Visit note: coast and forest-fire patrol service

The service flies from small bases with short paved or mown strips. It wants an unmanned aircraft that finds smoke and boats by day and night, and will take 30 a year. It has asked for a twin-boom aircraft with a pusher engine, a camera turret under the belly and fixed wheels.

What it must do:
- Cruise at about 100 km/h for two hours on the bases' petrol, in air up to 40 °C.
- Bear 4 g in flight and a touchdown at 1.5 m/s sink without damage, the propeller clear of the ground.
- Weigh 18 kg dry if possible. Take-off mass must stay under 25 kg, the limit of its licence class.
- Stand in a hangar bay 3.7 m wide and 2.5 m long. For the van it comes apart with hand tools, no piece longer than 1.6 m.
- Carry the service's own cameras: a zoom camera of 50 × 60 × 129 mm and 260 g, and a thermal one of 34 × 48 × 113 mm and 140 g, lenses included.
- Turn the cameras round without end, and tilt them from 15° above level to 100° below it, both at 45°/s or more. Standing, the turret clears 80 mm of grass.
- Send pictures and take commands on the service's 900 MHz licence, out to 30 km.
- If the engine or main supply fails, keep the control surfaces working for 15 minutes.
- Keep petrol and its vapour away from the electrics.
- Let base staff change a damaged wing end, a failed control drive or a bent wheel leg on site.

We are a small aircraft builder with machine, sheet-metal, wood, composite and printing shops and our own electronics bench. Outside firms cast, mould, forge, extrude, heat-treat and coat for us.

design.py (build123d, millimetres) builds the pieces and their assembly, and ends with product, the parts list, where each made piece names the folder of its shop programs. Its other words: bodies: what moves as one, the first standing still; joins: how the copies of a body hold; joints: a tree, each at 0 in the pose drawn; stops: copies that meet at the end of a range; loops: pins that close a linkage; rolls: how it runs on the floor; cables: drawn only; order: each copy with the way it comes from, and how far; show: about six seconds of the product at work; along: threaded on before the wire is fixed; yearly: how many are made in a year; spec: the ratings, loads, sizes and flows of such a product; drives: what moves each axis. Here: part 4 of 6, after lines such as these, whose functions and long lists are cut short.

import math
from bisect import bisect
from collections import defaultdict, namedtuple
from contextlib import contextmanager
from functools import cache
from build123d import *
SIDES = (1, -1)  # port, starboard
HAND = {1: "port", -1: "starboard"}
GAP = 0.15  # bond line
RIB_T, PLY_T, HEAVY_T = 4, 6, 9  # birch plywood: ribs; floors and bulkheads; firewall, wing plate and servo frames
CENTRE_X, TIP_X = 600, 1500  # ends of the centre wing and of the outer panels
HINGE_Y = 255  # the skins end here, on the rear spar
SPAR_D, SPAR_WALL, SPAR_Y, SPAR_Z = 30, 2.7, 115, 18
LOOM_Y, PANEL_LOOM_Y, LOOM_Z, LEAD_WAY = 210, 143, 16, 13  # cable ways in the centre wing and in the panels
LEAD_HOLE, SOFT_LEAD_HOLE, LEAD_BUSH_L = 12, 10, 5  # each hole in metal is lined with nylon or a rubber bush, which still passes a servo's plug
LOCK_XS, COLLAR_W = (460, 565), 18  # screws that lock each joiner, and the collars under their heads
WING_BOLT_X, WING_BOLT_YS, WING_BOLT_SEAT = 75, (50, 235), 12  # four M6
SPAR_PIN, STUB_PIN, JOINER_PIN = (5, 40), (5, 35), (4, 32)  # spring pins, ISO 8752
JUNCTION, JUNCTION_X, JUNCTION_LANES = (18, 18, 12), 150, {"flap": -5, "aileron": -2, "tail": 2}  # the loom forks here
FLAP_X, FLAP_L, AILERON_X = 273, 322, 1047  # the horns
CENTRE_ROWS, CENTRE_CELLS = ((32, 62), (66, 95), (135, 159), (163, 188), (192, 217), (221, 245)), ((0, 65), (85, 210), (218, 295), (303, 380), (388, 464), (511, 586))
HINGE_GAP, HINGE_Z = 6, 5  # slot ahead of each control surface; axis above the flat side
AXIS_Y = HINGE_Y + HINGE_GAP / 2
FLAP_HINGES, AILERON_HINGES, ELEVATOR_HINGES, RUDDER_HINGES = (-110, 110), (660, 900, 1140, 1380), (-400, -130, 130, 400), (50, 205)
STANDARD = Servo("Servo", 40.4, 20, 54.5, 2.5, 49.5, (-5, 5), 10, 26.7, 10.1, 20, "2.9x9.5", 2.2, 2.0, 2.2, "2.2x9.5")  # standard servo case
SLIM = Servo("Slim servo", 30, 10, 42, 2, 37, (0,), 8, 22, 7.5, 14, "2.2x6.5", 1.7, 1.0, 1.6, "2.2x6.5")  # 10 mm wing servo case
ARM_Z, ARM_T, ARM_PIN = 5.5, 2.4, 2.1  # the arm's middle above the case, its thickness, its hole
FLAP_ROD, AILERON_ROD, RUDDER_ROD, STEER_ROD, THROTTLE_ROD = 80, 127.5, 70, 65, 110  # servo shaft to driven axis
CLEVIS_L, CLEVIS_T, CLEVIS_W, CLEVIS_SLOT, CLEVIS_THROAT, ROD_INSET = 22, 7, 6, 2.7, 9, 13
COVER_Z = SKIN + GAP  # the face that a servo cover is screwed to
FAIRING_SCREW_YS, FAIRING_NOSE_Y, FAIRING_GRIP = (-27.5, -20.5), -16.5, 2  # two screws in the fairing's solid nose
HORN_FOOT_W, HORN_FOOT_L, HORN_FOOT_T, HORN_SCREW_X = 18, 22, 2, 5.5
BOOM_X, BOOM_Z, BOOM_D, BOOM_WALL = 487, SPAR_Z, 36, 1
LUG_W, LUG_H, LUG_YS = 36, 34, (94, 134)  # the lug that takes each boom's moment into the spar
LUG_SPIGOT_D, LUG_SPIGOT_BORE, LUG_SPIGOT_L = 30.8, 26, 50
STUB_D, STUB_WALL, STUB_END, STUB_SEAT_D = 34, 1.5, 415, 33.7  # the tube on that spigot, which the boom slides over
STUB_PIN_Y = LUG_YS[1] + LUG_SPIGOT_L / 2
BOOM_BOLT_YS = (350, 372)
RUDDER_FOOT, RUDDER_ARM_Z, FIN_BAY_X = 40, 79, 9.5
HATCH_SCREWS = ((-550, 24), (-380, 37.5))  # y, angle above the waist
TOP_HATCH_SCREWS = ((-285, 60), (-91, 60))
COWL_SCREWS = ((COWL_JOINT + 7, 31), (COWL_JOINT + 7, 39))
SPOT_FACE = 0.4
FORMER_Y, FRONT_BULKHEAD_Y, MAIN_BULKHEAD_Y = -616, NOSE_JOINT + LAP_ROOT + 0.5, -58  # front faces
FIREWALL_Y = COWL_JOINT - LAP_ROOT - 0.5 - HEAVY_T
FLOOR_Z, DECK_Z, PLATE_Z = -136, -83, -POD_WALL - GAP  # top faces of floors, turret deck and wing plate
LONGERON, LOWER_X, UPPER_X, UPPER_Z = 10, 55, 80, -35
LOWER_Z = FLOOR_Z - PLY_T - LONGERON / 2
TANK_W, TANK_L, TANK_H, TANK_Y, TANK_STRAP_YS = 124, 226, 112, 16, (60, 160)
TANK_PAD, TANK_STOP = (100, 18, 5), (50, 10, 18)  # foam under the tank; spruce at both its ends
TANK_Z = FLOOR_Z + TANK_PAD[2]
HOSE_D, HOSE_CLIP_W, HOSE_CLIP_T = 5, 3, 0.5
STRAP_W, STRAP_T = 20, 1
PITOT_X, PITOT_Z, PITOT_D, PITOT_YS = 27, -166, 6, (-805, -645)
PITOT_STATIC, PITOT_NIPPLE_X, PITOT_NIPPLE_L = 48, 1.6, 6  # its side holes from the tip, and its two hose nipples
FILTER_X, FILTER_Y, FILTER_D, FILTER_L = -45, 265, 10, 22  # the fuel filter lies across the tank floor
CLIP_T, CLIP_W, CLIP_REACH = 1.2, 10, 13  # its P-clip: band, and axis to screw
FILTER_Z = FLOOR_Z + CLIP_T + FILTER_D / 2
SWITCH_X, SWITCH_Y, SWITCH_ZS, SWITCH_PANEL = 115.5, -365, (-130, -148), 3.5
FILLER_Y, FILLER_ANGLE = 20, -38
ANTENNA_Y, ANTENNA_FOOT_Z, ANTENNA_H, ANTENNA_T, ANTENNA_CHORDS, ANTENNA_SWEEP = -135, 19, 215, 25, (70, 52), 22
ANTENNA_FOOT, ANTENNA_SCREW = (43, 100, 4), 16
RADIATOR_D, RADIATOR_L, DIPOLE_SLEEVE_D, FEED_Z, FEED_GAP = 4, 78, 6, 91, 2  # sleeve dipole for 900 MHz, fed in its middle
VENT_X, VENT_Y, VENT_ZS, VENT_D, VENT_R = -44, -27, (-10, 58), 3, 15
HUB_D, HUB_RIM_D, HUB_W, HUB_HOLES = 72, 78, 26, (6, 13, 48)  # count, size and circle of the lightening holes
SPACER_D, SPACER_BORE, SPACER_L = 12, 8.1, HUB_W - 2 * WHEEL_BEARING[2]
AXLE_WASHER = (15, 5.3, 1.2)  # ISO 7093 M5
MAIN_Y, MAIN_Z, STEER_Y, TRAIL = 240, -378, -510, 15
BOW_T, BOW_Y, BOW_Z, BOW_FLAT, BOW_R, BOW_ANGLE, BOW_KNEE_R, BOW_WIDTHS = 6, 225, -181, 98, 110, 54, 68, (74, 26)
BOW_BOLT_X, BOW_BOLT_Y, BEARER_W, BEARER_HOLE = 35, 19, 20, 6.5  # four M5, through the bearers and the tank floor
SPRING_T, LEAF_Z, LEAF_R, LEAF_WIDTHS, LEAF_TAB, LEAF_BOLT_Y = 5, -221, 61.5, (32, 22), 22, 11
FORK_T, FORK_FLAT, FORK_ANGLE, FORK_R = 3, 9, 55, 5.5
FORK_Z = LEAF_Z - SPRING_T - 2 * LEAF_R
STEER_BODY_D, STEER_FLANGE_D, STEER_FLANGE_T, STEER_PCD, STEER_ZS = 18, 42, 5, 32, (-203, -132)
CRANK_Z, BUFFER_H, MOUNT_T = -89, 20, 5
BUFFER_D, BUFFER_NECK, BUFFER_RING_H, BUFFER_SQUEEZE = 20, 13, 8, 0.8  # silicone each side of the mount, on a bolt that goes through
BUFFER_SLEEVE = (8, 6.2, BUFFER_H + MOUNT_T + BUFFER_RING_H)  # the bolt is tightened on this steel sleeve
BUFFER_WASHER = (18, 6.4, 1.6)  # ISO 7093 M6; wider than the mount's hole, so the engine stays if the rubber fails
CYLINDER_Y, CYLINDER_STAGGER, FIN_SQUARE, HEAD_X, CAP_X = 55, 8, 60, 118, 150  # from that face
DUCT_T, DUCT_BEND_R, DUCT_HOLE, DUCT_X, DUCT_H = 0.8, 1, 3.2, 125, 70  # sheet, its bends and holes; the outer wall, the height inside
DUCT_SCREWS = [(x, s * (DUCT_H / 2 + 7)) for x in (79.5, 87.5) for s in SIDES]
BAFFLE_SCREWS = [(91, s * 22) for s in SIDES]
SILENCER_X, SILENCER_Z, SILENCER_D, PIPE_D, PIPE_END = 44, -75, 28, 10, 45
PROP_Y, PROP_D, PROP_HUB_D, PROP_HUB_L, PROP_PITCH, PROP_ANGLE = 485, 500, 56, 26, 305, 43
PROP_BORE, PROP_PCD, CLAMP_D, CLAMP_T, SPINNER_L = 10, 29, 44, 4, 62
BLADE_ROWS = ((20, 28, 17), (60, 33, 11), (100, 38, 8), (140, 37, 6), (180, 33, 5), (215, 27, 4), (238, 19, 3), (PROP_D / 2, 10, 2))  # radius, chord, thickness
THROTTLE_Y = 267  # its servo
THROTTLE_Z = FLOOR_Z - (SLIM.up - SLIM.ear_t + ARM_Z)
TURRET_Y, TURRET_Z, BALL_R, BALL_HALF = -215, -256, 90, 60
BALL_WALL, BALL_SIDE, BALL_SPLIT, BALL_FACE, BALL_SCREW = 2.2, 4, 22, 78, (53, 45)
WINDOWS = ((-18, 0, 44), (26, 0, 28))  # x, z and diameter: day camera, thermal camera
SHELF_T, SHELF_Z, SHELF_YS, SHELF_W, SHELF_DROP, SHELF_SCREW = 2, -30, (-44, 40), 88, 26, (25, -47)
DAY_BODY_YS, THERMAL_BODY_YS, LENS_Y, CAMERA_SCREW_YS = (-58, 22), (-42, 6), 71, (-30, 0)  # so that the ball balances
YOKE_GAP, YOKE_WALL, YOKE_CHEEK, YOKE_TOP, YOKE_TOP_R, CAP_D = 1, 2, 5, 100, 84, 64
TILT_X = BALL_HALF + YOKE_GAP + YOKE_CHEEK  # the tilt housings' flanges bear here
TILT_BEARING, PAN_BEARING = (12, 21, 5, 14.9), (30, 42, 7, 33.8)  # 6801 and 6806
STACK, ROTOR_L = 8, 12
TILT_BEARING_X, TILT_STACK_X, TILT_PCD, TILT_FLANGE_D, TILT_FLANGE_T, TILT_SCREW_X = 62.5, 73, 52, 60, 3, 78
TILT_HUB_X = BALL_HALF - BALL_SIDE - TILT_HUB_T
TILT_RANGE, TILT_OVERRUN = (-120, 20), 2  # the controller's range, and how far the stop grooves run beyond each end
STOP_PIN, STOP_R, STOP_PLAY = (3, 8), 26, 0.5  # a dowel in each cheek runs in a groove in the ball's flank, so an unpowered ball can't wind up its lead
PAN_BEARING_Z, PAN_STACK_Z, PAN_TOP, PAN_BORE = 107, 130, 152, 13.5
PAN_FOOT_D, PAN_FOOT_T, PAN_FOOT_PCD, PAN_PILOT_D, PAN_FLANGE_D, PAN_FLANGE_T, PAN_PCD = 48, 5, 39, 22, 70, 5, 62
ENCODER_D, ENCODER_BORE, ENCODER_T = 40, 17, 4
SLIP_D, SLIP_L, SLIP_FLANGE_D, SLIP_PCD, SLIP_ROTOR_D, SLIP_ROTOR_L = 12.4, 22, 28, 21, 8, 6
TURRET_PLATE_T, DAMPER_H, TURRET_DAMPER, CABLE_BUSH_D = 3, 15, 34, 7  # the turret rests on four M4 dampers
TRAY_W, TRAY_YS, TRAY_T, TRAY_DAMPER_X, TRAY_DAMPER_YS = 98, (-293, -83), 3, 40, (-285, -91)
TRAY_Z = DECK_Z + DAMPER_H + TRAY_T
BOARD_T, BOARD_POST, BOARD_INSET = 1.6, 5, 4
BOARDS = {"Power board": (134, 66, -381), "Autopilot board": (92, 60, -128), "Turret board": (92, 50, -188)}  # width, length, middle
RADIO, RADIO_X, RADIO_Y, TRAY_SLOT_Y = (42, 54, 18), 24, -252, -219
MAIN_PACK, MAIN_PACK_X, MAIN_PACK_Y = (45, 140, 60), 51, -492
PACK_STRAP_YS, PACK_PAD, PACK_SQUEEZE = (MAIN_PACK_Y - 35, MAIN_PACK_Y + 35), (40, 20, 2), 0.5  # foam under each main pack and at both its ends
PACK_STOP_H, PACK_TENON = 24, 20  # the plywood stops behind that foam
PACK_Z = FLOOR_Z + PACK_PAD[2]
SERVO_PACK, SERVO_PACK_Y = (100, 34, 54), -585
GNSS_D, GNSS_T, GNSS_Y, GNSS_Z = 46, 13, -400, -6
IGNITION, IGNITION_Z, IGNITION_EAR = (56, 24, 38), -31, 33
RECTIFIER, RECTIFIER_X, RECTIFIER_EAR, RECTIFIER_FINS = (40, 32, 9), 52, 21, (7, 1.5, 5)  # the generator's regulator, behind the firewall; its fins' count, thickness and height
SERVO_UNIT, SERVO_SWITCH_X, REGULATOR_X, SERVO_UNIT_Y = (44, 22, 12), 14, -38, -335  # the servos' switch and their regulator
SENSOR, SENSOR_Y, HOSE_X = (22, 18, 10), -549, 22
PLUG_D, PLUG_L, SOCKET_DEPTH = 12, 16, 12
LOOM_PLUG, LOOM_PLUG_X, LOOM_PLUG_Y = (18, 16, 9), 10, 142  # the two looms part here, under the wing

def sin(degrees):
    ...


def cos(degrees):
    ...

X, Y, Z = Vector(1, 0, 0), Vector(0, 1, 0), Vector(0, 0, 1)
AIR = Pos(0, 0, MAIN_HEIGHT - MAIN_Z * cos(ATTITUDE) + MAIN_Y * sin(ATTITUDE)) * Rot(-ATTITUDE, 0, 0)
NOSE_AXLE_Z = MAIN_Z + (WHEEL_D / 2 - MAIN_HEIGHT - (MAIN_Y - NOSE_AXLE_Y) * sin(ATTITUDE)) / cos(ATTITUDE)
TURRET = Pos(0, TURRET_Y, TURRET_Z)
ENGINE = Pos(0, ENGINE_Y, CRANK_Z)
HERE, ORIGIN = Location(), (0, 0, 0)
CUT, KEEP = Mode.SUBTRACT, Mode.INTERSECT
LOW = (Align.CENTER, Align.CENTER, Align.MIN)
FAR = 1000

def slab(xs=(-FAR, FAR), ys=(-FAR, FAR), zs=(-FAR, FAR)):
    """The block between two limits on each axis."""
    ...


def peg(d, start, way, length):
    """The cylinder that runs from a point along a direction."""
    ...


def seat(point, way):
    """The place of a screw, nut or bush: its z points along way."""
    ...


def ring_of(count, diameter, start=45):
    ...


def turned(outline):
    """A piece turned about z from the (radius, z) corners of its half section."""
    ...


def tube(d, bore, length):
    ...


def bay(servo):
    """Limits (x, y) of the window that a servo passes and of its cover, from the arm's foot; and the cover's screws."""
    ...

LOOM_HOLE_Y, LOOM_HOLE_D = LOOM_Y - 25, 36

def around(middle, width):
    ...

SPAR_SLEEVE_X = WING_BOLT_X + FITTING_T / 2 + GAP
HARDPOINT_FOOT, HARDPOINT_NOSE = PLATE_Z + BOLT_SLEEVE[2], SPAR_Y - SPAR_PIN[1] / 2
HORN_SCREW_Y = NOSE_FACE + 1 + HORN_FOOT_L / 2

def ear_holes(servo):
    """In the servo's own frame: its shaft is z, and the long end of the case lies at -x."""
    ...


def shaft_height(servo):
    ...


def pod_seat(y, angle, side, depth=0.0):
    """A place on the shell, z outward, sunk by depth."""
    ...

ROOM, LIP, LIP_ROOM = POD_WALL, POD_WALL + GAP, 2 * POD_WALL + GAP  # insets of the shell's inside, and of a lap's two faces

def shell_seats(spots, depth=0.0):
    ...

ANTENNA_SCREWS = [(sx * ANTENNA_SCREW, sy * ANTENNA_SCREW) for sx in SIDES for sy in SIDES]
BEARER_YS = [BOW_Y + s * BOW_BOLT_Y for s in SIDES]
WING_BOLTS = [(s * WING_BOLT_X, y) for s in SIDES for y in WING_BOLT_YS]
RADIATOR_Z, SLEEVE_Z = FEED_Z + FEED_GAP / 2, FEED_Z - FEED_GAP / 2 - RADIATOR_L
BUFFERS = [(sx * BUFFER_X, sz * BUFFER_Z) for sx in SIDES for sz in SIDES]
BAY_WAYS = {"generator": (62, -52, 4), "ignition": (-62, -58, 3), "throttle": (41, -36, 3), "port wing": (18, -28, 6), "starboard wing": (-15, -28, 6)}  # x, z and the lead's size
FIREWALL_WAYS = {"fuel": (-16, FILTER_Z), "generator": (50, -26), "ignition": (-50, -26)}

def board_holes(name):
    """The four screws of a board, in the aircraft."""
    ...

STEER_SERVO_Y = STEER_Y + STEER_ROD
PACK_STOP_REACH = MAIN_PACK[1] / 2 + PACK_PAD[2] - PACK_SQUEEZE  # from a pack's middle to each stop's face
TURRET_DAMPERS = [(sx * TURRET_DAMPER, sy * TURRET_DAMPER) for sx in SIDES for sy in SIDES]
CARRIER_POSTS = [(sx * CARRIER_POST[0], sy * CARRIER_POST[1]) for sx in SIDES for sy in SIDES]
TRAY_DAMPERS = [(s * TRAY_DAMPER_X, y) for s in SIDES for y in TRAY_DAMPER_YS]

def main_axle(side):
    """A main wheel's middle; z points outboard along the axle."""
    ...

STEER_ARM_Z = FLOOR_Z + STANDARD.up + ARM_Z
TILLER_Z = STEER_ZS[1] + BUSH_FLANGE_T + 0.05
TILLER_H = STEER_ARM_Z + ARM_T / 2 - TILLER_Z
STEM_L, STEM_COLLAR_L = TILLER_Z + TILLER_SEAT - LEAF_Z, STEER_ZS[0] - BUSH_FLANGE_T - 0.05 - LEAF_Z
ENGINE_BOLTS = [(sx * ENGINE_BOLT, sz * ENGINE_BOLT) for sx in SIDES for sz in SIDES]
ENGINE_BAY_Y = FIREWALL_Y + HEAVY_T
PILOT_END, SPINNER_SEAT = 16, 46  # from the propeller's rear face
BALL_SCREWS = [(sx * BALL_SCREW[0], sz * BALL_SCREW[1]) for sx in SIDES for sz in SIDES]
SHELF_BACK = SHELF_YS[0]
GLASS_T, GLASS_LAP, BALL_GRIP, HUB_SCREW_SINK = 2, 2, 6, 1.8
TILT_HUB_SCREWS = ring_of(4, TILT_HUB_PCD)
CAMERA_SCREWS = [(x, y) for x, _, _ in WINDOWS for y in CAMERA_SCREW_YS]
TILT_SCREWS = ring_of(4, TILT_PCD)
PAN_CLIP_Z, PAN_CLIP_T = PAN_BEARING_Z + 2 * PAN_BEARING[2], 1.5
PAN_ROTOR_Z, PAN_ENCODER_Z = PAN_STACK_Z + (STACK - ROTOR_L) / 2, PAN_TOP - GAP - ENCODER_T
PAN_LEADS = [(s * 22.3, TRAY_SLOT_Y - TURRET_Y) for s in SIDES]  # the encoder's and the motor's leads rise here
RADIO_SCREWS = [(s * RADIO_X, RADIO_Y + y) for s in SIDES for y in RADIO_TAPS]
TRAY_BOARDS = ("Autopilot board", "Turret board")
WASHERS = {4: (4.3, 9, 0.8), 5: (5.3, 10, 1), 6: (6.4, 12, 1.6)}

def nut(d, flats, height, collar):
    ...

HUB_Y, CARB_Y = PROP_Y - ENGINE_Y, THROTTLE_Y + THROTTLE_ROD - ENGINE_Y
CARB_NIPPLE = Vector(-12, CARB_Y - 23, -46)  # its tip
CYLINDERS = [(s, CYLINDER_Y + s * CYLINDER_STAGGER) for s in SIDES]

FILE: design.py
def make_carburettor():
    with BuildPart() as carburettor:
        add(slab((-14, 14), (CARB_Y - 16, CARB_Y + 14), (-52, -30)))
        add(Solid.make_cone(9, 12, 16, Plane(origin=(0, CARB_Y + 14, -43), z_dir=Y)))
        add(peg(HOSE_D, CARB_NIPPLE, Y, 7))
        add([peg(14, (0, CARB_Y + 30, -43), -Y, 22), peg(5.1, (0, CARB_Y, -52), Z, 18)], mode=CUT)
    return carburettor.part


def make_throttle_lever():
    low = THROTTLE_Z - CRANK_Z - ARM_T / 2
    with BuildPart() as lever:
        with BuildSketch(Plane.XY.offset(low)):
            with Locations((SLIM.arm / 2, CARB_Y)):
                SlotCenterToCenter(SLIM.arm, 6)
            with Locations((SLIM.arm, CARB_Y)):
                Circle(ARM_PIN / 2, mode=CUT)
        extrude(amount=ARM_T)
        add([peg(5, (0, CARB_Y, low), Z, -34.1 - low), peg(7, (0, CARB_Y, low), Z, -52.1 - low)])
    return lever.part


def make_silencer():
    """Hangs under a cylinder's barrel; the origin lies on the cylinder's axis."""
    with BuildPart() as silencer:
        add(peg(SILENCER_D, (0, -22, SILENCER_Z), Y, 44))
        fillet(silencer.edges().filter_by(GeomType.CIRCLE), 5)
        add([slab((-7, 7), (-9, 9), (SILENCER_Z, -15)), peg(PIPE_D, (0, 0, SILENCER_Z), Y, PIPE_END)])
        add([peg(42, (-20, 0, 0), X, 40), peg(PIPE_D - 2, (0, 0, SILENCER_Z), Y, PIPE_END)], mode=CUT)
    return silencer.part


CAP_DROP = 20


def make_plug_cap():
    """On the port spark plug: the boot, and the braided shield that turns back under it."""
    with BuildPart() as cap:
        add(peg(15, (HEAD_X + 10, 0, 0), X, CAP_X - HEAD_X - 10))
        add([peg(11, (CAP_X - 7, 0, 0), -Z, CAP_DROP), peg(14, (HEAD_X + 4, 0, -CAP_DROP), X, CAP_X - HEAD_X + 1)])
    return cap.part


def make_propeller():
    """Three blades about y; one lies along +x."""
    def section(radius, chord, thickness):
        twist = min(math.degrees(math.atan(PROP_PITCH / (2 * math.pi * radius))), 25)
        across_blade = Plane(origin=(radius, PROP_HUB_L / 2, 0), x_dir=(0, sin(twist), cos(twist)), z_dir=X)
        return Face(Wire.make_ellipse(chord / 2, thickness / 2, across_blade))

    blade = Solid.make_loft([section(*row).outer_wire() for row in BLADE_ROWS])
    with BuildPart() as propeller:
        add(peg(PROP_HUB_D, (0, 0, 0), Y, PROP_HUB_L))
        add([blade.rotate(Axis.Y, 120 * k) for k in range(3)])
        add([peg(PROP_BORE, (0, 0, 0), Y, PROP_HUB_L), *(peg(5.2, (x, 0, z), Y, PROP_HUB_L) for x, z in ring_of(4, PROP_PCD))], mode=CUT)
    return propeller.part


TANK_PORTS = {"feed": (-36, 36, 1), "vent": (VENT_X, TANK_H - 14, -1), "filler": (-46, TANK_H - 30, 1)}  # x, z, and the end: rear or front


def make_tank():
    with BuildPart() as tank:
        Box(TANK_W, TANK_L, TANK_H, align=(Align.CENTER, Align.MIN, Align.MIN))
        fillet(tank.edges(), 9)
        room = slab((1.5 - TANK_W / 2, TANK_W / 2 - 1.5), (1.5, TANK_L - 1.5), (1.5, TANK_H - 1.5))
        add(room.fillet(7.5, room.edges()), mode=CUT)
        add([peg(5, (x, TANK_L / 2 + end * (TANK_L / 2 - 1), z), Y * end, 7) for x, z, end in TANK_PORTS.values()])
        add([peg(3, (x, TANK_L / 2 + end * (TANK_L / 2 - 4), z), Y * end, 10) for x, z, end in TANK_PORTS.values()], mode=CUT)
    return tank.part


def make_strap(width, height):
    """A closed strap round that section, across y; z = 0 is the middle of the section's foot."""
    with BuildPart() as strap:
        with BuildSketch(Plane.XZ):
            with Locations((0, height / 2)):
                RectangleRounded(width + 2 * STRAP_T, height + 2 * STRAP_T, STRAP_T)
                Rectangle(width, height, mode=CUT)
        extrude(amount=STRAP_W / 2, both=True)
    return strap.part


def make_case(size, radius=2, tapped=()):
    """A pack or a module in its case, standing on z = 0, with M3 holes underneath."""
    with BuildPart() as case:
        with BuildSketch():
            RectangleRounded(size[0], size[1], radius)
        extrude(amount=size[2])
        if tapped:
            add([peg(3, (0, y, 0), Z, 6) for y in tapped], mode=CUT)
    return case.part


def make_ignition_unit():
    """Its back lies on z = 0."""
    width, depth, height = IGNITION
    with BuildPart() as unit:
        add(make_case((width, height, depth), 4))
        with BuildSketch():
            SlotCenterToCenter(2 * IGNITION_EAR, 9)
            with GridLocations(2 * IGNITION_EAR, 0, 2, 1):
                Circle(1.6, mode=CUT)
        extrude(amount=2)
    return unit.part


def make_rectifier():
    """Its back lies on z = 0."""
    (width, height, depth), (count, fin_t, fin_h) = RECTIFIER, RECTIFIER_FINS
    with BuildPart() as unit:
        add(make_case(RECTIFIER))
        with BuildSketch():
            SlotCenterToCenter(2 * RECTIFIER_EAR, 9, rotation=90)
            with GridLocations(0, 2 * RECTIFIER_EAR, 1, 2):
                Circle(1.6, mode=CUT)
        extrude(amount=2)
        with BuildSketch(Plane.XY.offset(depth)):
            with GridLocations(width / count, 0, count, 1):
                Rectangle(fin_t, height)
        extrude(amount=fin_h)
    return unit.part


def make_day_camera():
    x, z, d = WINDOWS[0]
    with BuildPart() as camera:
        add([slab((x - 25, x + 25), DAY_BODY_YS, (SHELF_Z, -SHELF_Z)), peg(d, (x, 0, z), Y, LENS_Y)])
        add([peg(d - 6, (x, LENS_Y, z), -Y, 2), *(peg(3, (x, y, SHELF_Z), Z, 6) for y in CAMERA_SCREW_YS)], mode=CUT)
    return camera.part


def make_thermal_camera():
    x, z, d = WINDOWS[1]
    with BuildPart() as camera:
        add([slab((x - 17, x + 17), THERMAL_BODY_YS, (SHELF_Z, z + 18)), peg(d, (x, 0, z), Y, LENS_Y)])
        add([peg(d - 5, (x, LENS_Y, z), -Y, 2), *(peg(3, (x, y, SHELF_Z), Z, 6) for y in CAMERA_SCREW_YS)], mode=CUT)
    return camera.part


def make_disc(d, thickness):
    with BuildPart() as disc:
        Cylinder(d / 2, thickness, align=LOW)
    return disc.part


def make_stator(motor):
    """The lamination stack stands on z = 0, between its end windings."""
    outside, air, _, winding, slots = motor
    with BuildPart() as stator:
        add([tube(outside, air, STACK), Pos(0, 0, -winding) * tube(outside - 3.2, air + 2.6, STACK + 2 * winding)])
        with PolarLocations(air / 2, slots):
            Box(2.4, 1.2, 3 * STACK, mode=CUT)
    return stator.part


def make_rotor(motor):
    return tube(motor[1] - 1, motor[2], ROTOR_L)


def make_encoder_reader():
    return tube(ENCODER_D, 26, ENCODER_T)


def make_encoder_ring():
    return tube(25, ENCODER_BORE, ENCODER_T - 0.6)


def make_slip_ring_case():
    with BuildPart() as case:
        add(turned([(0, 7), (0, 4 - SLIP_L), (2.55, 4 - SLIP_L), (2.55, -SLIP_L), (SLIP_D / 2, -SLIP_L), (SLIP_D / 2, 0), (SLIP_FLANGE_D / 2, 0), (SLIP_FLANGE_D / 2, 2), (SLIP_D / 2, 2), (SLIP_D / 2, 7)]))
        with PolarLocations(SLIP_PCD / 2, 3, 30):
            Hole(1.6)
    return case.part


def make_slip_ring_rotor():
    foot = -SLIP_L - SLIP_ROTOR_L
    return turned([(0, 3.95 - SLIP_L), (0, foot), (SLIP_ROTOR_D / 2, foot), (SLIP_ROTOR_D / 2, -SLIP_L - 0.1), (2.5, -SLIP_L - 0.1), (2.5, 3.95 - SLIP_L)])


def make_rotor_bush():
    """Turns the slip ring's rotor from the pan shaft, and gives to any offset between them."""
    return tube(PAN_BORE + 0.2, SLIP_ROTOR_D - 0.2, SLIP_ROTOR_L - 1)


def make_socket():
    """A keyed socket; its mouth lies on z = 0."""
    with BuildPart() as socket:
        add(peg(PLUG_D, (0, 0, 0), -Z, SOCKET_DEPTH))
        add(peg(8, (0, 0, 0), -Z, 7) & slab(ys=(-FAR, 3)), mode=CUT)
    return socket.part


def make_plug():
    with BuildPart() as plug:
        add([peg(PLUG_D - 1, (0, 0, 0), Z, PLUG_L), peg(8, (0, 0, 0), -Z, 6.5) & slab(ys=(-FAR, 3))])
    return plug.part


def make_loom_socket():
    """Flat, hanging from z = 0; its mouth lies on y = 0 and faces forward."""
    width, length, height = LOOM_PLUG
    with BuildPart() as socket:
        add(slab(around(0, width), (0, length), (-height, 0)))
        add(slab(around(0, width - 4), (0, 8), (2 - height, -2)), mode=CUT)
    return socket.part


def make_loom_plug():
    width, length, height = LOOM_PLUG
    with BuildPart() as plug:
        add([slab(around(0, width - 2), (-length, 0), (1 - height, -1)), slab(around(0, width - 4), (0, 7.5), (2 - height, -2))])
    return plug.part


def make_toggle_switch():
    """The case seats behind the panel at z = 0."""
    with BuildPart() as switch:
        add([slab((-6.6, 6.6), (-6.1, 6.1), (-9.7, 0)), peg(6, (0, 0, 0), Z, 9), peg(2.6, (0, 0, 8), (sin(8), 0, cos(8)), 11)])
        add([slab((x - 0.4, x + 0.4), (y - 1, y + 1), (-13.9, -9)) for x in (-4.7, 0, 4.7) for y in (-2.4, 2.4)])
    return switch.part


def make_switch_nut():
    return nut(6, 8, 2, 2)


def make_pitot():
    """Pitot-static: total pressure from the tip, static from four side holes, each to a nipple of its own."""
    length = PITOT_YS[1] - PITOT_YS[0]
    with BuildPart() as probe:
        add(turned([(0, 20), (1, 20), (1, 0), (2, 0), (PITOT_D / 2, 5), (PITOT_D / 2, length), (0, length)]))
        add([peg(1, Z * PITOT_STATIC - way * PITOT_D, way, 2 * PITOT_D) for way in (X, Y)], mode=CUT)
        add([Pos(0, s * PITOT_NIPPLE_X, length) * tube(2.2, 1.4, PITOT_NIPPLE_L) for s in SIDES])
    return probe.part


def make_filler():
    return turned([(0, 15), (0, -3), (1.5, -3), (1.5, -12), (2.5, -12), (2.5, -6), (5, -6), (5, 0), (8, 0), (8, 3), (6, 4), (6, 14), (5, 15)])


def make_fuel_filter():
    half = [(1.5, FILTER_L / 2), (2.5, FILTER_L / 2), (2.5, FILTER_L / 2 - 4), (FILTER_D / 2, FILTER_L / 2 - 6)]
    return turned(half + [(r, -z) for r, z in reversed(half)])


# ---------------------------------------------------------------- Putting it together
PLACES, BODIES = defaultdict(list), defaultdict(list, airframe=[])
JOINS, JOINTS, LOOPS, DRIVES, ORDER, CABLES = [], [], [], [], [], []
Bench = namedtuple("Bench", "frame body steps")
BENCHES = [Bench(AIR, "airframe", ORDER)]  # the last one is being worked on


def world(point, at=HERE):
    return [round(v, 4) for v in (BENCHES[-1].frame * at * Pos(*point)).position]


def heading(way, at=HERE):
    frame = BENCHES[-1].frame * at
    return [round(v, 6) for v in (frame * Pos(*way)).position - frame.position]


def joined(copy, **joins):
    for how, others in joins.items():
        JOINS.extend([copy, other, how] for other in ([others] if isinstance(others, str) else others))


def place(piece, at=HERE, body=None, **joins):
    """A copy of a piece on the bench, and what it is joined to; gives the copy's name."""
    PLACES[piece].append(BENCHES[-1].frame * at)
    copy = f"{piece}-{len(PLACES[piece])}"
    BODIES[body or BENCHES[-1].body].append(copy)
    joined(copy, **joins)
    return copy


def put(copies, way, travel, at=HERE):
    """A step of the order. way: the direction that they come from, or several moves from their place outward."""
    route = {"path": [heading(move, at) for move in way]} if isinstance(way, list) else {"from": heading(way, at), "travel": travel}
    BENCHES[-1].steps.append({"put": copies, **route})


def fit(piece, at=HERE, way=Z, travel=30, body=None, **joins):
    """Places a copy and puts it in; way is in the piece's own frame."""
    copy = place(piece, at, body, **joins)
    put([copy], way, travel, at)
    return copy


def fasten(piece, seats, travel=None, **joins):
    """Screws, nuts or inserts, each along its own axis."""
    reach = travel or float(piece.rsplit("x")[-1] if "crew" in piece else 10) + 2
    return [fit(piece, at, Z, reach, **joins) for at in seats]


def on_washers(piece, seats, d=4):
    """Screws or nuts, each on a washer."""
    fasten(f"Washer M{d}", seats)
    fasten(piece, [at * Pos(0, 0, WASHERS[d][2]) for at in seats])


@contextmanager
def bench(at=HERE, body=None, steps=None):
    last = BENCHES[-1]
    BENCHES.append(Bench(last.frame * at, body or last.body, last.steps if steps is None else steps))
    yield
    BENCHES.pop()


@contextmanager
def group(name, way, travel, at=HERE, body=None):
    """What is built aside and then put in as one."""
    steps = []
    with bench(at, body, steps):
        yield
    BENCHES[-1].steps.append({"group": name, "steps": steps})
    put(["@" + name], way, travel, at)


def hinge(name, point, axis, swing=None, on=None):
    """The joint of the body of that name."""
    joint = {"name": name, "type": "hinge", "on": on or BENCHES[-1].body, "moves": name, "at": world(point), "axis": heading(axis)}
    JOINTS.append({**joint, "range": list(swing)} if swing else joint)


def drive(joint, by, rated, peak, speed):
    DRIVES.append({"joint": joint, "by": list(by), "rated": rated, "peak": peak, "speed": speed, "brake": False})


def frame_at(origin, x_dir, z_dir):
    return Plane(origin=origin, x_dir=x_dir, z_dir=z_dir).location


def fit_bearing(name, at, turning, standing, outer, inner=None):
    """A ball bearing from +z; outer and inner: the joins of its rings."""
    rings = [place(f"{name} inner ring", at, turning, **(inner or {})), place(f"{name} outer ring", at, standing, **outer)]
    put(rings, Z, 50, at)
    return rings


# ---- Servos and linkages. Arm and horn are parallel and equally long, so each axis turns as its servo does
Linkage = namedtuple("Linkage", "name servo case arm pin axis tip")
SERVO_SPEED = 375  # 0.16 s for 60 degrees


def fit_servo(name, servo, at, tip, way, piece=None):
    """A servo with its arm pointing along tip; the caller screws it down by its ears."""
    shaft = (at * Pos(0, 0, 1)).position - at.position
    case, arm = place(piece or servo.name, at), place(f"{piece or servo.name} arm", frame_at(at.position, tip, shaft), f"{name} servo")
    put([case, arm], way, 45)
    hinge(f"{name} servo", at.position, shaft)
    return Linkage(name, servo, case, arm, at.position + shaft * (servo.up + ARM_Z) + tip * servo.arm, shaft, tip)


def rod_length(rod):
    return round(rod - 2 * ROD_INSET)


def fit_pushrod(link, eye, rod, way=None):
    """A threaded rod with two locked clevises, from a servo's arm to the eye of a horn."""
    body, along = f"{link.name} rod", (Vector(eye) - link.pin).normalized()
    ends = [frame_at(link.pin, along, link.axis), frame_at(eye, -along, link.axis)]
    with group(body, way or link.tip, 12, body=body):
        fit(f"Pushrod M3x{rod_length(rod)}", seat((link.pin + eye) / 2 + along * rod_length(rod) / 2, along))
        clevises = []
        for end in ends:
            fit("Nut M3", end * seat((CLEVIS_L, 0, 0), X), -Z, 14)
            clevises.append(fit("Clevis", end, -X, 12))
    with bench(body=body):
        for end, clevis in zip(ends, clevises):
            fasten("Clevis pin", [end * Pos(0, 0, CLEVIS_T / 2)], glue=clevis)
    hinge(body, link.pin, link.axis, on=f"{link.name} servo")
    LOOPS.append({"between": [body, link.name], "at": world(eye), "axis": heading(link.axis)})
    drive(link.name, (link.case, link.arm), round(link.servo.torque / 3, 2), link.servo.torque, SERVO_SPEED)  # a third of stall in steady use


def fit_servo_bay(name, servo, at, hand, cover, rod, fairing):
    """A servo on its cover, its pushrod to the horn, and the blister over them. at: the foot of the arm."""
    with bench(at):
        with group(f"{name} cover", -Z, 35):
            fit(cover)
            case = frame_at((-hand * (ARM_Z + servo.up), 0, shaft_height(servo)), Y, X * hand)
            link = fit_servo(name, servo, case, -Z, Z)
            fasten(f"Tapping screw {servo.screw}", [case * Pos(x, y, servo.ear_t) for x, y in ear_holes(servo)])
        fasten(f"Tapping screw {servo.cover_screw}", [seat((hand * x, y, COVER_Z - servo.cover_t), -Z) for x, y in bay(servo)[2]])
        fit_pushrod(link, Vector(0, rod, (HINGE_Z if servo is STANDARD else FIN_BAY_X + COVER_Z) - servo.arm), rod)
        fit(fairing, way=-Z)
        fasten("Tapping screw 2.2x6.5", [seat((0, y, COVER_Z - servo.cover_t - FAIRING_GRIP), -Z) for y in FAIRING_SCREW_YS], 20)


def fit_hinges(name, places, spar):
    """Hinge points glued into a spar; gives their eyes."""
    eyes = []
    for at in places:
        eyes.append(place("Hinge eye", at, name))
        put([place("Hinge fork", at, glue=spar), eyes[-1]], Y, 20)
    return eyes


def fit_surface(name, piece, at, hinges, spar, swing, x, rod, hand, fairing="Linkage fairing"):
    """A flap, an aileron or the elevator, with its horn at x and its servo ahead of that; gives the surface."""
    eyes = fit_hinges(name, [Pos(h, AXIS_Y, HINGE_Z) for h in hinges], spar)
    with bench(body=name):
        surface = fit(piece, at, Y, glue=eyes)
        fit("Horn", Pos(x, 0, 0), -Z, glue=surface)
        fasten("Tapping screw 2.2x9.5", [seat((x + s * HORN_SCREW_X, HORN_SCREW_Y, -HORN_FOOT_T), -Z) for s in SIDES])
    hinge(name, (x, AXIS_Y, HINGE_Z), X, swing)
    fit_servo_bay(name, STANDARD, Pos(x, AXIS_Y - rod, 0), hand, f"{HAND[hand].title()} servo cover", rod, fairing)
    return surface


def fit_core(piece, spars, frames):
    """A core laid over its spars, with its servo frames (x, rod, hand) pushed in from below; gives all that the skin is bonded to."""
    core = fit(piece, travel=45, glue=spars)
    return [core, *(fit("Servo frame", Pos(x, AXIS_Y - rod, COVER_Z + HEAVY_T / 2) * Rot(0, 90 - 90 * hand, 0), -Z * hand, glue=core) for x, rod, hand in frames)]


def fit_skin(piece, inside):
    """The skin is sprung open at its rear edges and laid on from ahead, so it wipes no glue off."""
    return fit(piece, way=-Y, travel=HINGE_Y + 10, glue=inside)


# ---- The pod
def clip_hose(part, tip, way, at=HERE):
    """The clip on a nipple that ends at tip and points that way."""
    fit("Hose clip", at * seat(Vector(tip) - way * (HOSE_CLIP_W / 2 + 0.5), way), travel=8, clamp=part)


def build_fuel_bay(floor):
    """Fitted out while the frame is still open on all sides; later each part is reached through the well. Gives the throttle's servo."""
    fasten("Tee nut M5", [Pos(s * BOW_BOLT_X, y, FLOOR_Z) for s in SIDES for y in BEARER_YS], press=floor)
    case = frame_at((0, THROTTLE_Y, FLOOR_Z + SLIM.ear_t), -X, -Z)
    link = fit_servo("throttle", SLIM, case, X, Z)
    fasten(f"Tapping screw {SLIM.screw}", [case * seat((x, y, 0), -Z) for x, y in ear_holes(SLIM)])
    with group("filter", Z, 150):
        clip = fit("Filter clip", frame_at((FILTER_X, FILTER_Y, FLOOR_Z), Y, Z))
        body = fit("Fuel filter", seat((FILTER_X, FILTER_Y, FILTER_Z), X), clamp=clip)
        for s in SIDES:
            clip_hose(body, (FILTER_X + s * FILTER_L / 2, FILTER_Y, FILTER_Z), X * s)
    fasten("Tapping screw 2.9x9.5", [Pos(FILTER_X, FILTER_Y + CLIP_REACH, FLOOR_Z + 2 * CLIP_T)])
    for y in (*TANK_STRAP_YS, BOW_Y):
        fit("Tank pad", Pos(0, y, FLOOR_Z), travel=150, glue=floor)
    for y in around(TANK_Y + TANK_L / 2, TANK_L + TANK_STOP[1] + 2 * GAP):
        fit("Tank stop", Pos(0, y, FLOOR_Z), travel=60, glue=floor)
    with group("tank", [Z * 14, Y * 10, Z * 150], None, Pos(0, TANK_Y, TANK_Z)):
        tank = fit("Tank")
        for x, z, end in TANK_PORTS.values():
            clip_hose(tank, (x, TANK_L / 2 + end * (TANK_L / 2 + 6), z), Y * end)
    for y in TANK_STRAP_YS:
        strap("Tank strap", Pos(0, y, FLOOR_Z - PLY_T - LONGERON), tank, floor)
    return link


def build_frame():
    """Bulkheads, floors and longerons, glued in a jig; gives what the later steps are joined to."""
    main = fit("Main bulkhead")
    for x, z, d in BAY_WAYS.values():
        fit(f"Bulkhead bush {d}", seat((x, MAIN_BULKHEAD_Y, z), -Y), travel=12, press=main)
    deck = fit("Turret deck", way=-Y, glue=main)
    front = fit("Front bulkhead", way=-Y, glue=deck)
    floor = fit("Tank floor", way=Y, glue=main)
    plate = fit("Wing plate", way=Y, glue=main)
    fasten("Tee nut M6", [seat((x, y, PLATE_Z - HEAVY_T), -Z) for x, y in WING_BOLTS], press=plate)
    with group("firewall", Y, 30):
        firewall = fit("Firewall", glue=[floor, plate])
        fasten("Tee nut M6", [seat((x, FIREWALL_Y, CRANK_Z + z), -Y) for x, z in BUFFERS], press=firewall)
    uppers = [fit("Upper longeron", Pos(s * UPPER_X, 0, UPPER_Z), -Y, 650, glue=[front, main, firewall]) for s in SIDES]
    for s, upper in zip(SIDES, uppers):
        fit("Saddle web", Pos(s * UPPER_X, 0, 0), X * s, glue=[plate, upper])
    longerons = [fit("Lower longeron", Pos(s * LOWER_X, 0, LOWER_Z), -Y, 650, glue=[front, main, floor, firewall]) for s in SIDES]
    frames = [fit(piece, way=-Z, travel=160, glue=[floor, plate, *uppers, *longerons]) for piece in ("Rear gear frame", "Front gear frame")]
    nose_floor = fit("Nose floor", way=-Y, glue=[front, *longerons])
    former = fit("Nose former", way=-Y, glue=[nose_floor, *longerons])
    for x, y in TRAY_DAMPERS:
        fit("Damper", Pos(x, y, DECK_Z))
        on_washers("Screw M4x10", [seat((x, y, DECK_Z - PLY_T), -Z)])
    housing = fit("Steering housing", Pos(0, STEER_Y, STEER_ZS[0]), -Z)
    on_washers("Screw M4x12", [Pos(x, STEER_Y + y, FLOOR_Z) for x, y in ring_of(4, STEER_PCD)])
    keel = fit("Keel hardpoint", way=-Z, travel=40, glue=housing)
    fasten("Stem bush", [seat((0, STEER_Y, z), way) for z, way in zip(STEER_ZS, (-Z, Z))], 20, press=housing)
    throttle = build_fuel_bay(floor)
    mid = fit("Mid shell", way=-Y, travel=600, glue=[front, main])
    aft = fit("Aft shell", way=Y, travel=360, glue=[mid, plate, firewall, *frames])
    with group("nose", -Y, 320):
        nose = fit("Nose shell", glue=[mid, former, keel])
        fit("Pitot tube", frame_at((PITOT_X, PITOT_YS[0], PITOT_Z), Z, Y), -Z, 70, glue=nose)
    for shell, spots in ((nose, HATCH_SCREWS), (mid, TOP_HATCH_SCREWS), (aft, COWL_SCREWS)):
        fasten("Insert M3", shell_seats(spots, LIP + 0.6), press=shell)
    with group("filler", Z, 30, pod_seat(FILLER_Y, FILLER_ANGLE, -1, -1)):
        clip_hose(fit("Fuel filler", glue=aft), (0, 0, -12), -Z)
    fit("Vent pipe", Pos(VENT_X, VENT_Y, VENT_ZS[0]), glue=aft)
    for y, frame in zip(BEARER_YS, frames):
        fit("Gear bearer", Pos(0, y, BOW_Z), -Z, 50, glue=[floor, frame, *longerons])
    return nose_floor, firewall, throttle


def build_wheel(name, way):
    """A wheel on two bearings, about z of the bench; gives its body's name and its tyre."""
    standing = BENCHES[-1].body
    with group(name, way, 70):
        hub = fit("Wheel hub", body=name)
        tyre = fit("Tyre", body=name, glue=hub)
        fit_bearing("Wheel bearing", Pos(0, 0, SPACER_L / 2), standing, name, {"glue": hub})
        fit("Wheel spacer", Pos(0, 0, -SPACER_L / 2), -Z)
        fit_bearing("Wheel bearing", seat((0, 0, -SPACER_L / 2), -Z), standing, name, {"glue": hub})
    hinge(name, ORIGIN, Z)
    return [name, tyre]


def build_gear():
    wheels, shoulder = [], -HUB_W / 2 - SPACER_L
    fit("Main bow", Pos(0, BOW_Y, BOW_Z - BOW_T / 2), -Z)
    on_washers("Screw M5x50", [seat((s * BOW_BOLT_X, y, BOW_Z - BOW_T), -Z) for s in SIDES for y in BEARER_YS], 5)
    for s in SIDES:
        with bench(main_axle(s)):
            fit("Stub axle", Pos(0, 0, shoulder))
            fasten("Lock nut M8", [seat((0, 0, shoulder - BOW_T), -Z)], 14)
            wheels.append(build_wheel(f"{HAND[s]} wheel", Z))
            fit("Axle washer", Pos(0, 0, HUB_W / 2))
            fasten("Button screw M5x10", [Pos(0, 0, HUB_W / 2 + AXLE_WASHER[2])])
    hinge("steering", (0, STEER_Y, LEAF_Z), Z, (-30, 30))
    with bench(Pos(0, STEER_Y, 0), "steering"):
        with group("nose leg", -Z, STEM_L + 10):
            fit("Steering stem", Pos(0, 0, LEAF_Z))
            fit("Nose spring", Pos(0, 0, LEAF_Z - SPRING_T / 2), -Z)
            fasten("Screw M5x10", [seat((0, s * LEAF_BOLT_Y, LEAF_Z - SPRING_T), -Z) for s in SIDES])
            fit("Nose fork", Pos(0, 0, FORK_Z - FORK_T / 2), -Z)
            fasten("Screw M5x16", [seat((0, s * LEAF_BOLT_Y, FORK_Z - FORK_T), -Z) for s in SIDES])
            fasten("Lock nut M5", [Pos(0, s * LEAF_BOLT_Y, FORK_Z + SPRING_T) for s in SIDES])
            with bench(frame_at((0, TRAIL, NOSE_AXLE_Z), Y, X)):
                wheels.append(build_wheel("nose wheel", -Y))
                for z in (shoulder, HUB_W / 2):
                    fit("Wheel spacer", Pos(0, 0, z), -Y, 55)
                fasten("Screw M8x70", [Pos(0, 0, FORK_T - shoulder)])
                fasten("Lock nut M8", [seat((0, 0, shoulder - FORK_T), -Z)], 16)
        fit("Tiller", Pos(0, 0, TILLER_Z))
        fasten("Screw M5x12", [Pos(0, 0, TILLER_Z + TILLER_H)])
    case = frame_at((0, STEER_SERVO_Y, FLOOR_Z), Y, Z)
    link = fit_servo("steering", STANDARD, case, X, Z, "Steering servo")
    fasten(f"Tapping screw {STANDARD.screw}", [case * Pos(x, y, STANDARD.ear_t) for x, y in ear_holes(STANDARD)])
    fit_pushrod(link, Vector(STANDARD.arm, STEER_Y, STEER_ARM_Z), STEER_ROD)
    return wheels


PROPELLER_TURN = Rot(0, -PROP_ANGLE, 0)

def build_power_plant(firewall, link):
    fasten("Firewall bush", [seat((x, FIREWALL_Y + HEAVY_T, z), Y) for x, z in FIREWALL_WAYS.values()], press=firewall)
    unit = frame_at((0, FIREWALL_Y + HEAVY_T, IGNITION_Z), X, Y)
    fit("Ignition unit", unit)
    fasten("Tapping screw 2.9x9.5", [unit * Pos(s * IGNITION_EAR, 0, 2) for s in SIDES])
    rectifier = frame_at((RECTIFIER_X, ENGINE_BAY_Y, CRANK_Z), X, Y)
    fit("Rectifier", rectifier)
    fasten("Tapping screw 2.9x9.5", [rectifier * Pos(0, s * RECTIFIER_EAR, 2) for s in SIDES])
    flanks = {s: Pos(0, 0, CRANK_Z) * Rot(0, 90 - 90 * s, 0) for s in SIDES}
    for s, flank in flanks.items():
        fit(f"{HAND[s].title()} baffle", flank, Y)
        fasten("Tapping screw 2.9x9.5", [flank * seat((x, ENGINE_BAY_Y + DUCT_T, z), Y) for x, z in BAFFLE_SCREWS])
    feet = [seat((x, -MOUNT_T - BUFFER_H, z), Y) for x, z in BUFFERS]
    with group("engine", Y, 60, ENGINE):
        mount = fit("Engine mount", frame_at(ORIGIN, X, -Y))
        for foot in feet:
            sleeve = place("Buffer sleeve", foot)
            put([place("Engine buffer", foot, press=mount), sleeve], -Y, 40)
            fit("Buffer ring", foot * Pos(0, 0, BUFFER_H + MOUNT_T - BUFFER_SQUEEZE), travel=12)
        fixed = [place(piece) for piece in ("Crankcase", "Generator stator", "Carburettor")]
        for s, y in CYLINDERS:
            fixed += [place("Silencer", Pos(s * SILENCER_X, y, 0)), place("Plug cap", Pos(0, y, 0) * Rot(0, 0, 90 - 90 * s))]
        turning = [place(piece, PROPELLER_TURN, "propeller") for piece in ("Crankshaft", "Generator rotor")]
        put([*fixed, *turning, place("Throttle lever", body="throttle")], Y, 60)
        fasten("Screw M5x12", [seat((x, -MOUNT_T, z), -Y) for x, z in ENGINE_BOLTS])
        clip_hose(fixed[2], CARB_NIPPLE, -Y)
    for foot in feet:
        fit("Buffer washer", ENGINE * foot * Pos(0, 0, BUFFER_SLEEVE[2]), travel=8)
        fasten("Screw M6x45", [ENGINE * foot * Pos(0, 0, BUFFER_SLEEVE[2] + BUFFER_WASHER[2])])
    hinge("propeller", (0, PROP_Y, CRANK_Z), Y)
    drive("propeller", (fixed[0], turning[0]), 4, 4.8, 48000)  # 8,000 rpm
    hinge("throttle", (0, THROTTLE_Y + THROTTLE_ROD, THROTTLE_Z), Z, (-37.5, 37.5))
    fit_pushrod(link, Vector(SLIM.arm, THROTTLE_Y + THROTTLE_ROD, THROTTLE_Z), THROTTLE_ROD, [X * 7, Y * 140])
    for flank in flanks.values():
        fit("Cooling duct", flank, [Y * 5, X * 110])
        fasten("Tapping screw 2.9x9.5", [flank * seat((x, ENGINE_BAY_Y + DUCT_T, z), Y) for x, z in DUCT_SCREWS])
    fit("Cowl", way=[Y * 45, Z * 80])
    fasten("Button screw M3x6", shell_seats(COWL_SCREWS, SPOT_FACE))
    with bench(Pos(0, PROP_Y, CRANK_Z) * PROPELLER_TURN, "propeller"):
        fit("Propeller", way=Y, travel=50)
        with bench(frame_at((0, PROP_HUB_L, 0), X, Y)):
            fit("Propeller clamp")
            fasten("Screw M5x40", [Pos(x, y, CLAMP_T) for x, y in ring_of(4, PROP_PCD)])
            fit("Spinner")
            fasten("Screw M5x40", [Pos(0, 0, SPINNER_SEAT)], 60)


def strap(piece, at, load, floor):
    BENCHES[-1].steps.append({"put": [place(piece, at, tie=[load, floor])], "in_place": "tied"})


def build_pan_drive():
    """Housing, bearings, hollow shaft, motor, encoder and slip ring, under the plate that rests on the dampers."""
    housing = fit("Pan housing")
    rings = [fit_bearing("Pan bearing", Pos(0, 0, PAN_BEARING_Z + k * PAN_BEARING[2]), "pan", None, {"glue": housing})[0] for k in range(2)]
    shaft = fit("Pan shaft", way=-Z, travel=60, body="pan", glue=rings)
    fit("Pan circlip", Pos(0, 0, PAN_CLIP_Z), travel=40, body="pan", snap=shaft)
    motor = [place("Pan stator", Pos(0, 0, PAN_STACK_Z), glue=housing), place("Pan rotor", Pos(0, 0, PAN_ROTOR_Z), "pan", glue=shaft)]
    put(motor, Z, 35)
    reader = place("Encoder reader", Pos(0, 0, PAN_ENCODER_Z), glue=fit("Encoder seat", travel=10, glue=housing))
    put([reader, place("Encoder ring", Pos(0, 0, PAN_ENCODER_Z), "pan", glue=shaft)], Z, 10)
    with bench(Pos(0, 0, PAN_TOP + TURRET_PLATE_T)):
        plate = fit("Turret plate", Pos(0, 0, -TURRET_PLATE_T))
        fasten("Cable bush", [Pos(x, y, 0) for x, y in PAN_LEADS], press=plate)
        fasten("Screw M3x8", [Pos(x, y, 0) for x, y in ring_of(4, PAN_PCD, 0)])
        bush = fit("Rotor bush", Pos(0, 0, -SLIP_L - SLIP_ROTOR_L), travel=35, body="pan", press=shaft)
        put([place("Slip ring"), place("Slip ring rotor", body="pan", press=bush)], Z, 35)
        fasten("Screw M3x5", [Pos(x, y, 2) for x, y in ring_of(3, SLIP_PCD, 30)])
        for x, y in TURRET_DAMPERS:
            fit("Turret damper", Pos(x, y, -TURRET_PLATE_T - DAMPER_H), -Z)
            fasten("Lock nut M4", [Pos(x, y, 0)])
    with bench(Pos(0, 0, PAN_TOP - DAMPER_H)):
        fit("Turret carrier", way=-Z, travel=50)
        fasten("Lock nut M4", [seat((x, y, -TURRET_PLATE_T), -Z) for x, y in TURRET_DAMPERS])
        for x, y in CARRIER_POSTS:
            fit("Carrier post", Pos(x, y, 0))
            fasten("Screw M4x10", [seat((x, y, -TURRET_PLATE_T), -Z)])
    hinge("pan", ORIGIN, Z)
    drive("pan", motor, 0.2, 0.25, 60)  # the peak is what 12 V gives through the winding


def build_tilt_side(side):
    """The motor's side (port) or the encoder's and the leads' side of the tilt axis."""
    with bench(frame_at(ORIGIN, Y * side, X * side)):
        with group(f"{HAND[side]} trunnion", Z, 45):
            housing = fit("Tilt housing")
            ring = fit_bearing("Tilt bearing", Pos(0, 0, TILT_BEARING_X), "tilt", None, {"glue": housing})[0]
            shaft = fit("Tilt motor shaft" if side == 1 else "Tilt cable shaft", travel=40, body="tilt", glue=ring)
            fixed, moving, lead = ("Tilt stator", "Tilt rotor", (ROTOR_L - STACK) / 2) if side == 1 else ("Encoder reader", "Encoder ring", 0)
            unit = [place(fixed, Pos(0, 0, TILT_STACK_X), glue=housing), place(moving, Pos(0, 0, TILT_STACK_X - lead), "tilt", glue=shaft)]
            put(unit, Z, 20)
        fit("Shaft nut", seat((0, 0, TILT_HUB_X), -Z), travel=10, body="tilt")
    with bench(Rot(0, 0, 90 - 90 * side)):
        fit("Yoke cap", way=X)
        fasten("Screw M3x16", [seat((TILT_SCREW_X, y, z), X) for y, z in TILT_SCREWS], 24)
    return unit


def build_turret():
    with group("turret", -Z, 190, TURRET):
        build_pan_drive()
        hinge("tilt", ORIGIN, X, TILT_RANGE, "pan")
        with bench(body="pan"):
            yoke = fit("Yoke", way=-Z)
            fasten("Screw M3x10", [seat((x, y, YOKE_TOP - PAN_FOOT_T), -Z) for x, y in ring_of(4, PAN_FOOT_PCD)], 16)
            fasten("Insert M3", [seat((s * TILT_X, y, z), X * s) for s in SIDES for y, z in TILT_SCREWS], press=yoke)
            with group("ball", -Y, 130, body="tilt"):
                shell = fit("Ball shell")
                for side in SIDES:
                    with bench(frame_at(ORIGIN, Y * side, X * side)):
                        fit("Tilt hub", way=-Z, travel=10, glue=shell)
                        fasten("Button screw M3x6", [Pos(x, y, BALL_HALF - HUB_SCREW_SINK) for x, y in TILT_HUB_SCREWS])
            fasten("Tilt stop pin", [seat((s * (TILT_X - STOP_PIN[1]), 0, STOP_R), X * s) for s in SIDES], glue=yoke)  # the housings' flanges shut them in
            motor, _ = [build_tilt_side(side) for side in SIDES]
        drive("tilt", motor, 0.1, 0.13, 60)
        with bench(body="tilt"):
            shelf_screws = [(s * SHELF_SCREW[0], SHELF_BACK, SHELF_SCREW[1]) for s in SIDES]
            fasten("Insert M3", [seat(point, Y) for point in (*shelf_screws, *((x, BALL_SPLIT, z) for x, z in BALL_SCREWS))], press=shell)
            with group("cameras", Y, 130):
                fit("Camera shelf")
                fit("Day camera")
                fit("Thermal camera")
                fasten("Screw M3x6", [seat((x, y, SHELF_Z - SHELF_T), -Z) for x, y in CAMERA_SCREWS])
            fasten("Screw M3x6", [seat((x, y + SHELF_T, z), Y) for x, y, z in shelf_screws])
            face = fit("Ball face", way=Y, travel=70)
            fasten("Screw M3x10", [seat((x, BALL_SPLIT + BALL_GRIP, z), Y) for x, z in BALL_SCREWS], 50)
            for piece, (x, z, _) in zip(("Day window", "Thermal window"), WINDOWS):
                fit(piece, seat((x, BALL_FACE - GLASS_T, z), Y), glue=face)
    ORDER[-1]["turn"] = {"at": world(ORIGIN, TURRET), "axis": heading(Z), "angle": 90}  # the carrier passes the longerons lengthwise
    on_washers("Screw M4x12", [Pos(x, TURRET_Y + y, DECK_Z) for x, y in CARRIER_POSTS])


def fit_board(name, z, screw):
    for x, y in board_holes(name):
        fit("Board spacer", Pos(x, y, z))
    fit(name, Pos(0, BOARDS[name][2], z + BOARD_POST))
    fasten(screw, [Pos(x, y, z + BOARD_POST + BOARD_T) for x, y in board_holes(name)])


def build_avionics(nose_floor):
    for z in reversed(SWITCH_ZS):  # ignition, then master
        at = frame_at((SWITCH_X - SWITCH_PANEL, SWITCH_Y, z), Y, X)
        fit("Toggle switch", at, [-Z * 24, Y * 60, -Z * 45, -X * 30, Y * 130])
        fit("Switch nut", at * Pos(0, 0, SWITCH_PANEL), travel=20)
    for piece, x in (("Servo switch", SERVO_SWITCH_X), ("Servo regulator", REGULATOR_X)):
        fit(piece, Pos(x, SERVO_UNIT_Y, FLOOR_Z), [Z * 25, -Y * 50, Z * 100], glue=nose_floor)
    fit_board("Power board", FLOOR_Z, "Tapping screw 2.9x13")
    with group("avionics", Z, 100):
        fit("Avionics tray", Pos(0, 0, TRAY_Z))
        for name in TRAY_BOARDS:
            fit_board(name, TRAY_Z, "Screw M3x10")
        for piece, s in zip(("Data link radio", "Video encoder"), SIDES):
            fit(piece, Pos(s * RADIO_X, RADIO_Y, TRAY_Z))
        fasten("Screw M3x8", [seat((x, y, TRAY_Z - TRAY_T), -Z) for x, y in RADIO_SCREWS])
    fasten("Screw M4x6", [Pos(x, y, TRAY_Z) for x, y in TRAY_DAMPERS])
    fit("Airspeed sensor", Pos(0, SENSOR_Y, FLOOR_Z), travel=60, glue=nose_floor)
    pack = fit("Servo pack", Pos(0, SERVO_PACK_Y, FLOOR_Z), travel=100)
    strap("Servo pack strap", Pos(0, SERVO_PACK_Y, FLOOR_Z - PLY_T) * Rot(0, 0, 90), pack, nose_floor)
    for x in around(0, 2 * MAIN_PACK_X):
        for end in SIDES:
            with group(f"pack stop {len(PLACES['Pack stop']) + 1}", Y, 120, frame_at((x, MAIN_PACK_Y + end * PACK_STOP_REACH, FLOOR_Z), X * end, -Y * end)):
                fit("Pack pad", Pos(0, PACK_STOP_H - PACK_PAD[1] / 2), glue=fit("Pack stop", glue=nose_floor))
        for y in PACK_STRAP_YS:
            fit("Pack pad", Pos(x, y, FLOOR_Z), travel=120, glue=nose_floor)
        pack = fit("Main pack", Pos(x, MAIN_PACK_Y, PACK_Z), travel=140)
        for y in PACK_STRAP_YS:
            strap("Main pack strap", Pos(x, y, FLOOR_Z - PLY_T - LONGERON), pack, nose_floor)
    with group("nose hatch", Z, 60):
        hatch = fit("Nose hatch")
        fit("Satellite receiver", Pos(0, GNSS_Y, GNSS_Z - GAP - GNSS_T), -Z, glue=hatch)
    hatch = fit("Top hatch")
    fasten("Button screw M3x6", shell_seats(HATCH_SCREWS + TOP_HATCH_SCREWS, SPOT_FACE))
    with bench(Pos(0, ANTENNA_Y, ANTENNA_FOOT_Z)):
        fasten("Insert M3", [Pos(x, y, 0) for x, y in ANTENNA_SCREWS], press=hatch)
        with group("antenna", Z, 20):
            blade = fit("Antenna blade")
            for piece, z in (("Radiator", RADIATOR_Z), ("Antenna sleeve", SLEEVE_Z)):
                fit(piece, Pos(0, 0, z), -Z, z + RADIATOR_L + 5, glue=blade)
        fasten("Button screw M3x8", [Pos(x, y, ANTENNA_FOOT[2]) for x, y in ANTENNA_SCREWS])


# ---- Wing and tail
def build_boom_root(s, spar):
    """Lug and stub, slid along the spar until the key screw finds its hole; gives the stub."""
    with group(f"{HAND[s]} stub", X * s, CENTRE_X - BOOM_X + LUG_W, Pos(s * BOOM_X, 0, 0)):
        lug = fit("Boom lug", glue=spar)
        with bench(Pos(0, 0, BOOM_Z)):
            stub = fit("Boom stub", way=Y, travel=LUG_SPIGOT_L + 5, glue=lug)
            fit("Stub pin", seat((STUB_PIN[1] / 2, STUB_PIN_Y, 0), X), press=[lug, stub])
            fasten("Lead bush", [seat((side * (STUB_D / 2 + 1 - LEAD_BUSH_L), LOOM_Y, 0), X * side) for side in SIDES], press=stub)
            liner = fit("Boom root liner", way=Y, travel=STUB_END - BOOM_BOLT_YS[0] + 10, glue=stub)
            mouth = seat((0, STUB_END, 0), Y)
            put([place("Tail lead socket", mouth, glue=liner), place("Tail lead plug", mouth)], Y, 20)
    fasten("Screw M5x8", [seat((s * BOOM_X, LUG_YS[0], SPAR_Z), -Y)])
    return stub


def build_centre_wing():
    with group("centre wing", Z, 60):
        spar = fit("Centre spar", Pos(0, SPAR_Y, SPAR_Z))
        points, sleeves, collars, stubs, ribs = {}, [], [], {}, {}
        for s in SIDES:
            points[s] = fit("Wing hardpoint", Pos(s * WING_BOLT_X, 0, 0), X * s, CENTRE_X, glue=spar)
            fit("Spar pin", seat((s * WING_BOLT_X, HARDPOINT_NOSE, SPAR_Z), -Y), travel=SPAR_PIN[1] + 2, press=[points[s], spar])
            sleeves.append(fit("Spar sleeve", seat((s * SPAR_SLEEVE_X, SPAR_Y, SPAR_Z), X * s), travel=CENTRE_X, glue=spar))
            collars.append(fit("Lock collar", Pos(s * LOCK_XS[0], 0, 0), X * s, CENTRE_X - LOCK_XS[0] + COLLAR_W, glue=spar))
            stubs[s] = build_boom_root(s, spar)
            collars.append(fit("Lock collar", Pos(s * LOCK_XS[1], 0, 0), X * s, CENTRE_X - LOCK_XS[1] + COLLAR_W, glue=spar))
        core, *frames = fit_core("Centre core", [*sleeves, *points.values()], [(s * FLAP_X, FLAP_ROD, s) for s in SIDES])
        for s in SIDES:
            fit("Loom junction", Pos(s * JUNCTION_X, CENTRE_ROWS[-2][1] - GAP - JUNCTION[1] / 2, LOOM_Z - JUNCTION[2] / 2), glue=core)
            inner = fit("Centre rib", Pos(s * (CENTRE_X - 1.5 * RIB_T) - RIB_T / 2, 0, 0), X * s, glue=[spar, core])
            ribs[s] = [inner, fit("Centre rib", Pos(s * (CENTRE_X - RIB_T / 2) - RIB_T / 2, 0, 0), X * s, glue=[spar, inner])]
        web = fit("Centre rear spar", way=Y, glue=core)
        skin = fit_skin("Centre skin", [core, *frames, *collars, *ribs[1], *ribs[-1], web])
        fit("Loom plate", Pos(0, LOOM_HOLE_Y, -GAP), -Z, glue=skin)
        fit("Trailing block", way=Y, glue=web)
        for s in SIDES:
            fit(f"{HAND[s].title()} boom socket", way=Y, travel=STUB_END - LUG_YS[1], glue=[stubs[s], skin, *ribs[s]])
            mouth = seat((s * CENTRE_X, PANEL_LOOM_Y, LOOM_Z), X * s)
            put([place("Wing socket", mouth, glue=ribs[s]), place("Wing plug", mouth)], X * s, 20)
            mouth = Pos(s * LOOM_PLUG_X, LOOM_PLUG_Y, -GAP)
            put([place("Loom socket", mouth, glue=skin), place("Loom plug", mouth)], -Z, 20)
            for y in WING_BOLT_YS:
                fit("Bolt sleeve", Pos(s * WING_BOLT_X, y, PLATE_Z), -Z, glue=points[s])
            fit_surface(f"{HAND[s]} flap", "Flap", Pos(s * FLAP_X, 0, 0), [s * FLAP_X + x for x in FLAP_HINGES], web, (-35, 0), s * FLAP_X, FLAP_ROD, s)
    for x, y in WING_BOLTS:
        fit("Washer M6", Pos(x, y, WING_BOLT_SEAT))
        fasten("Screw M6x25", [Pos(x, y, WING_BOLT_SEAT + WASHERS[6][2])], 55)
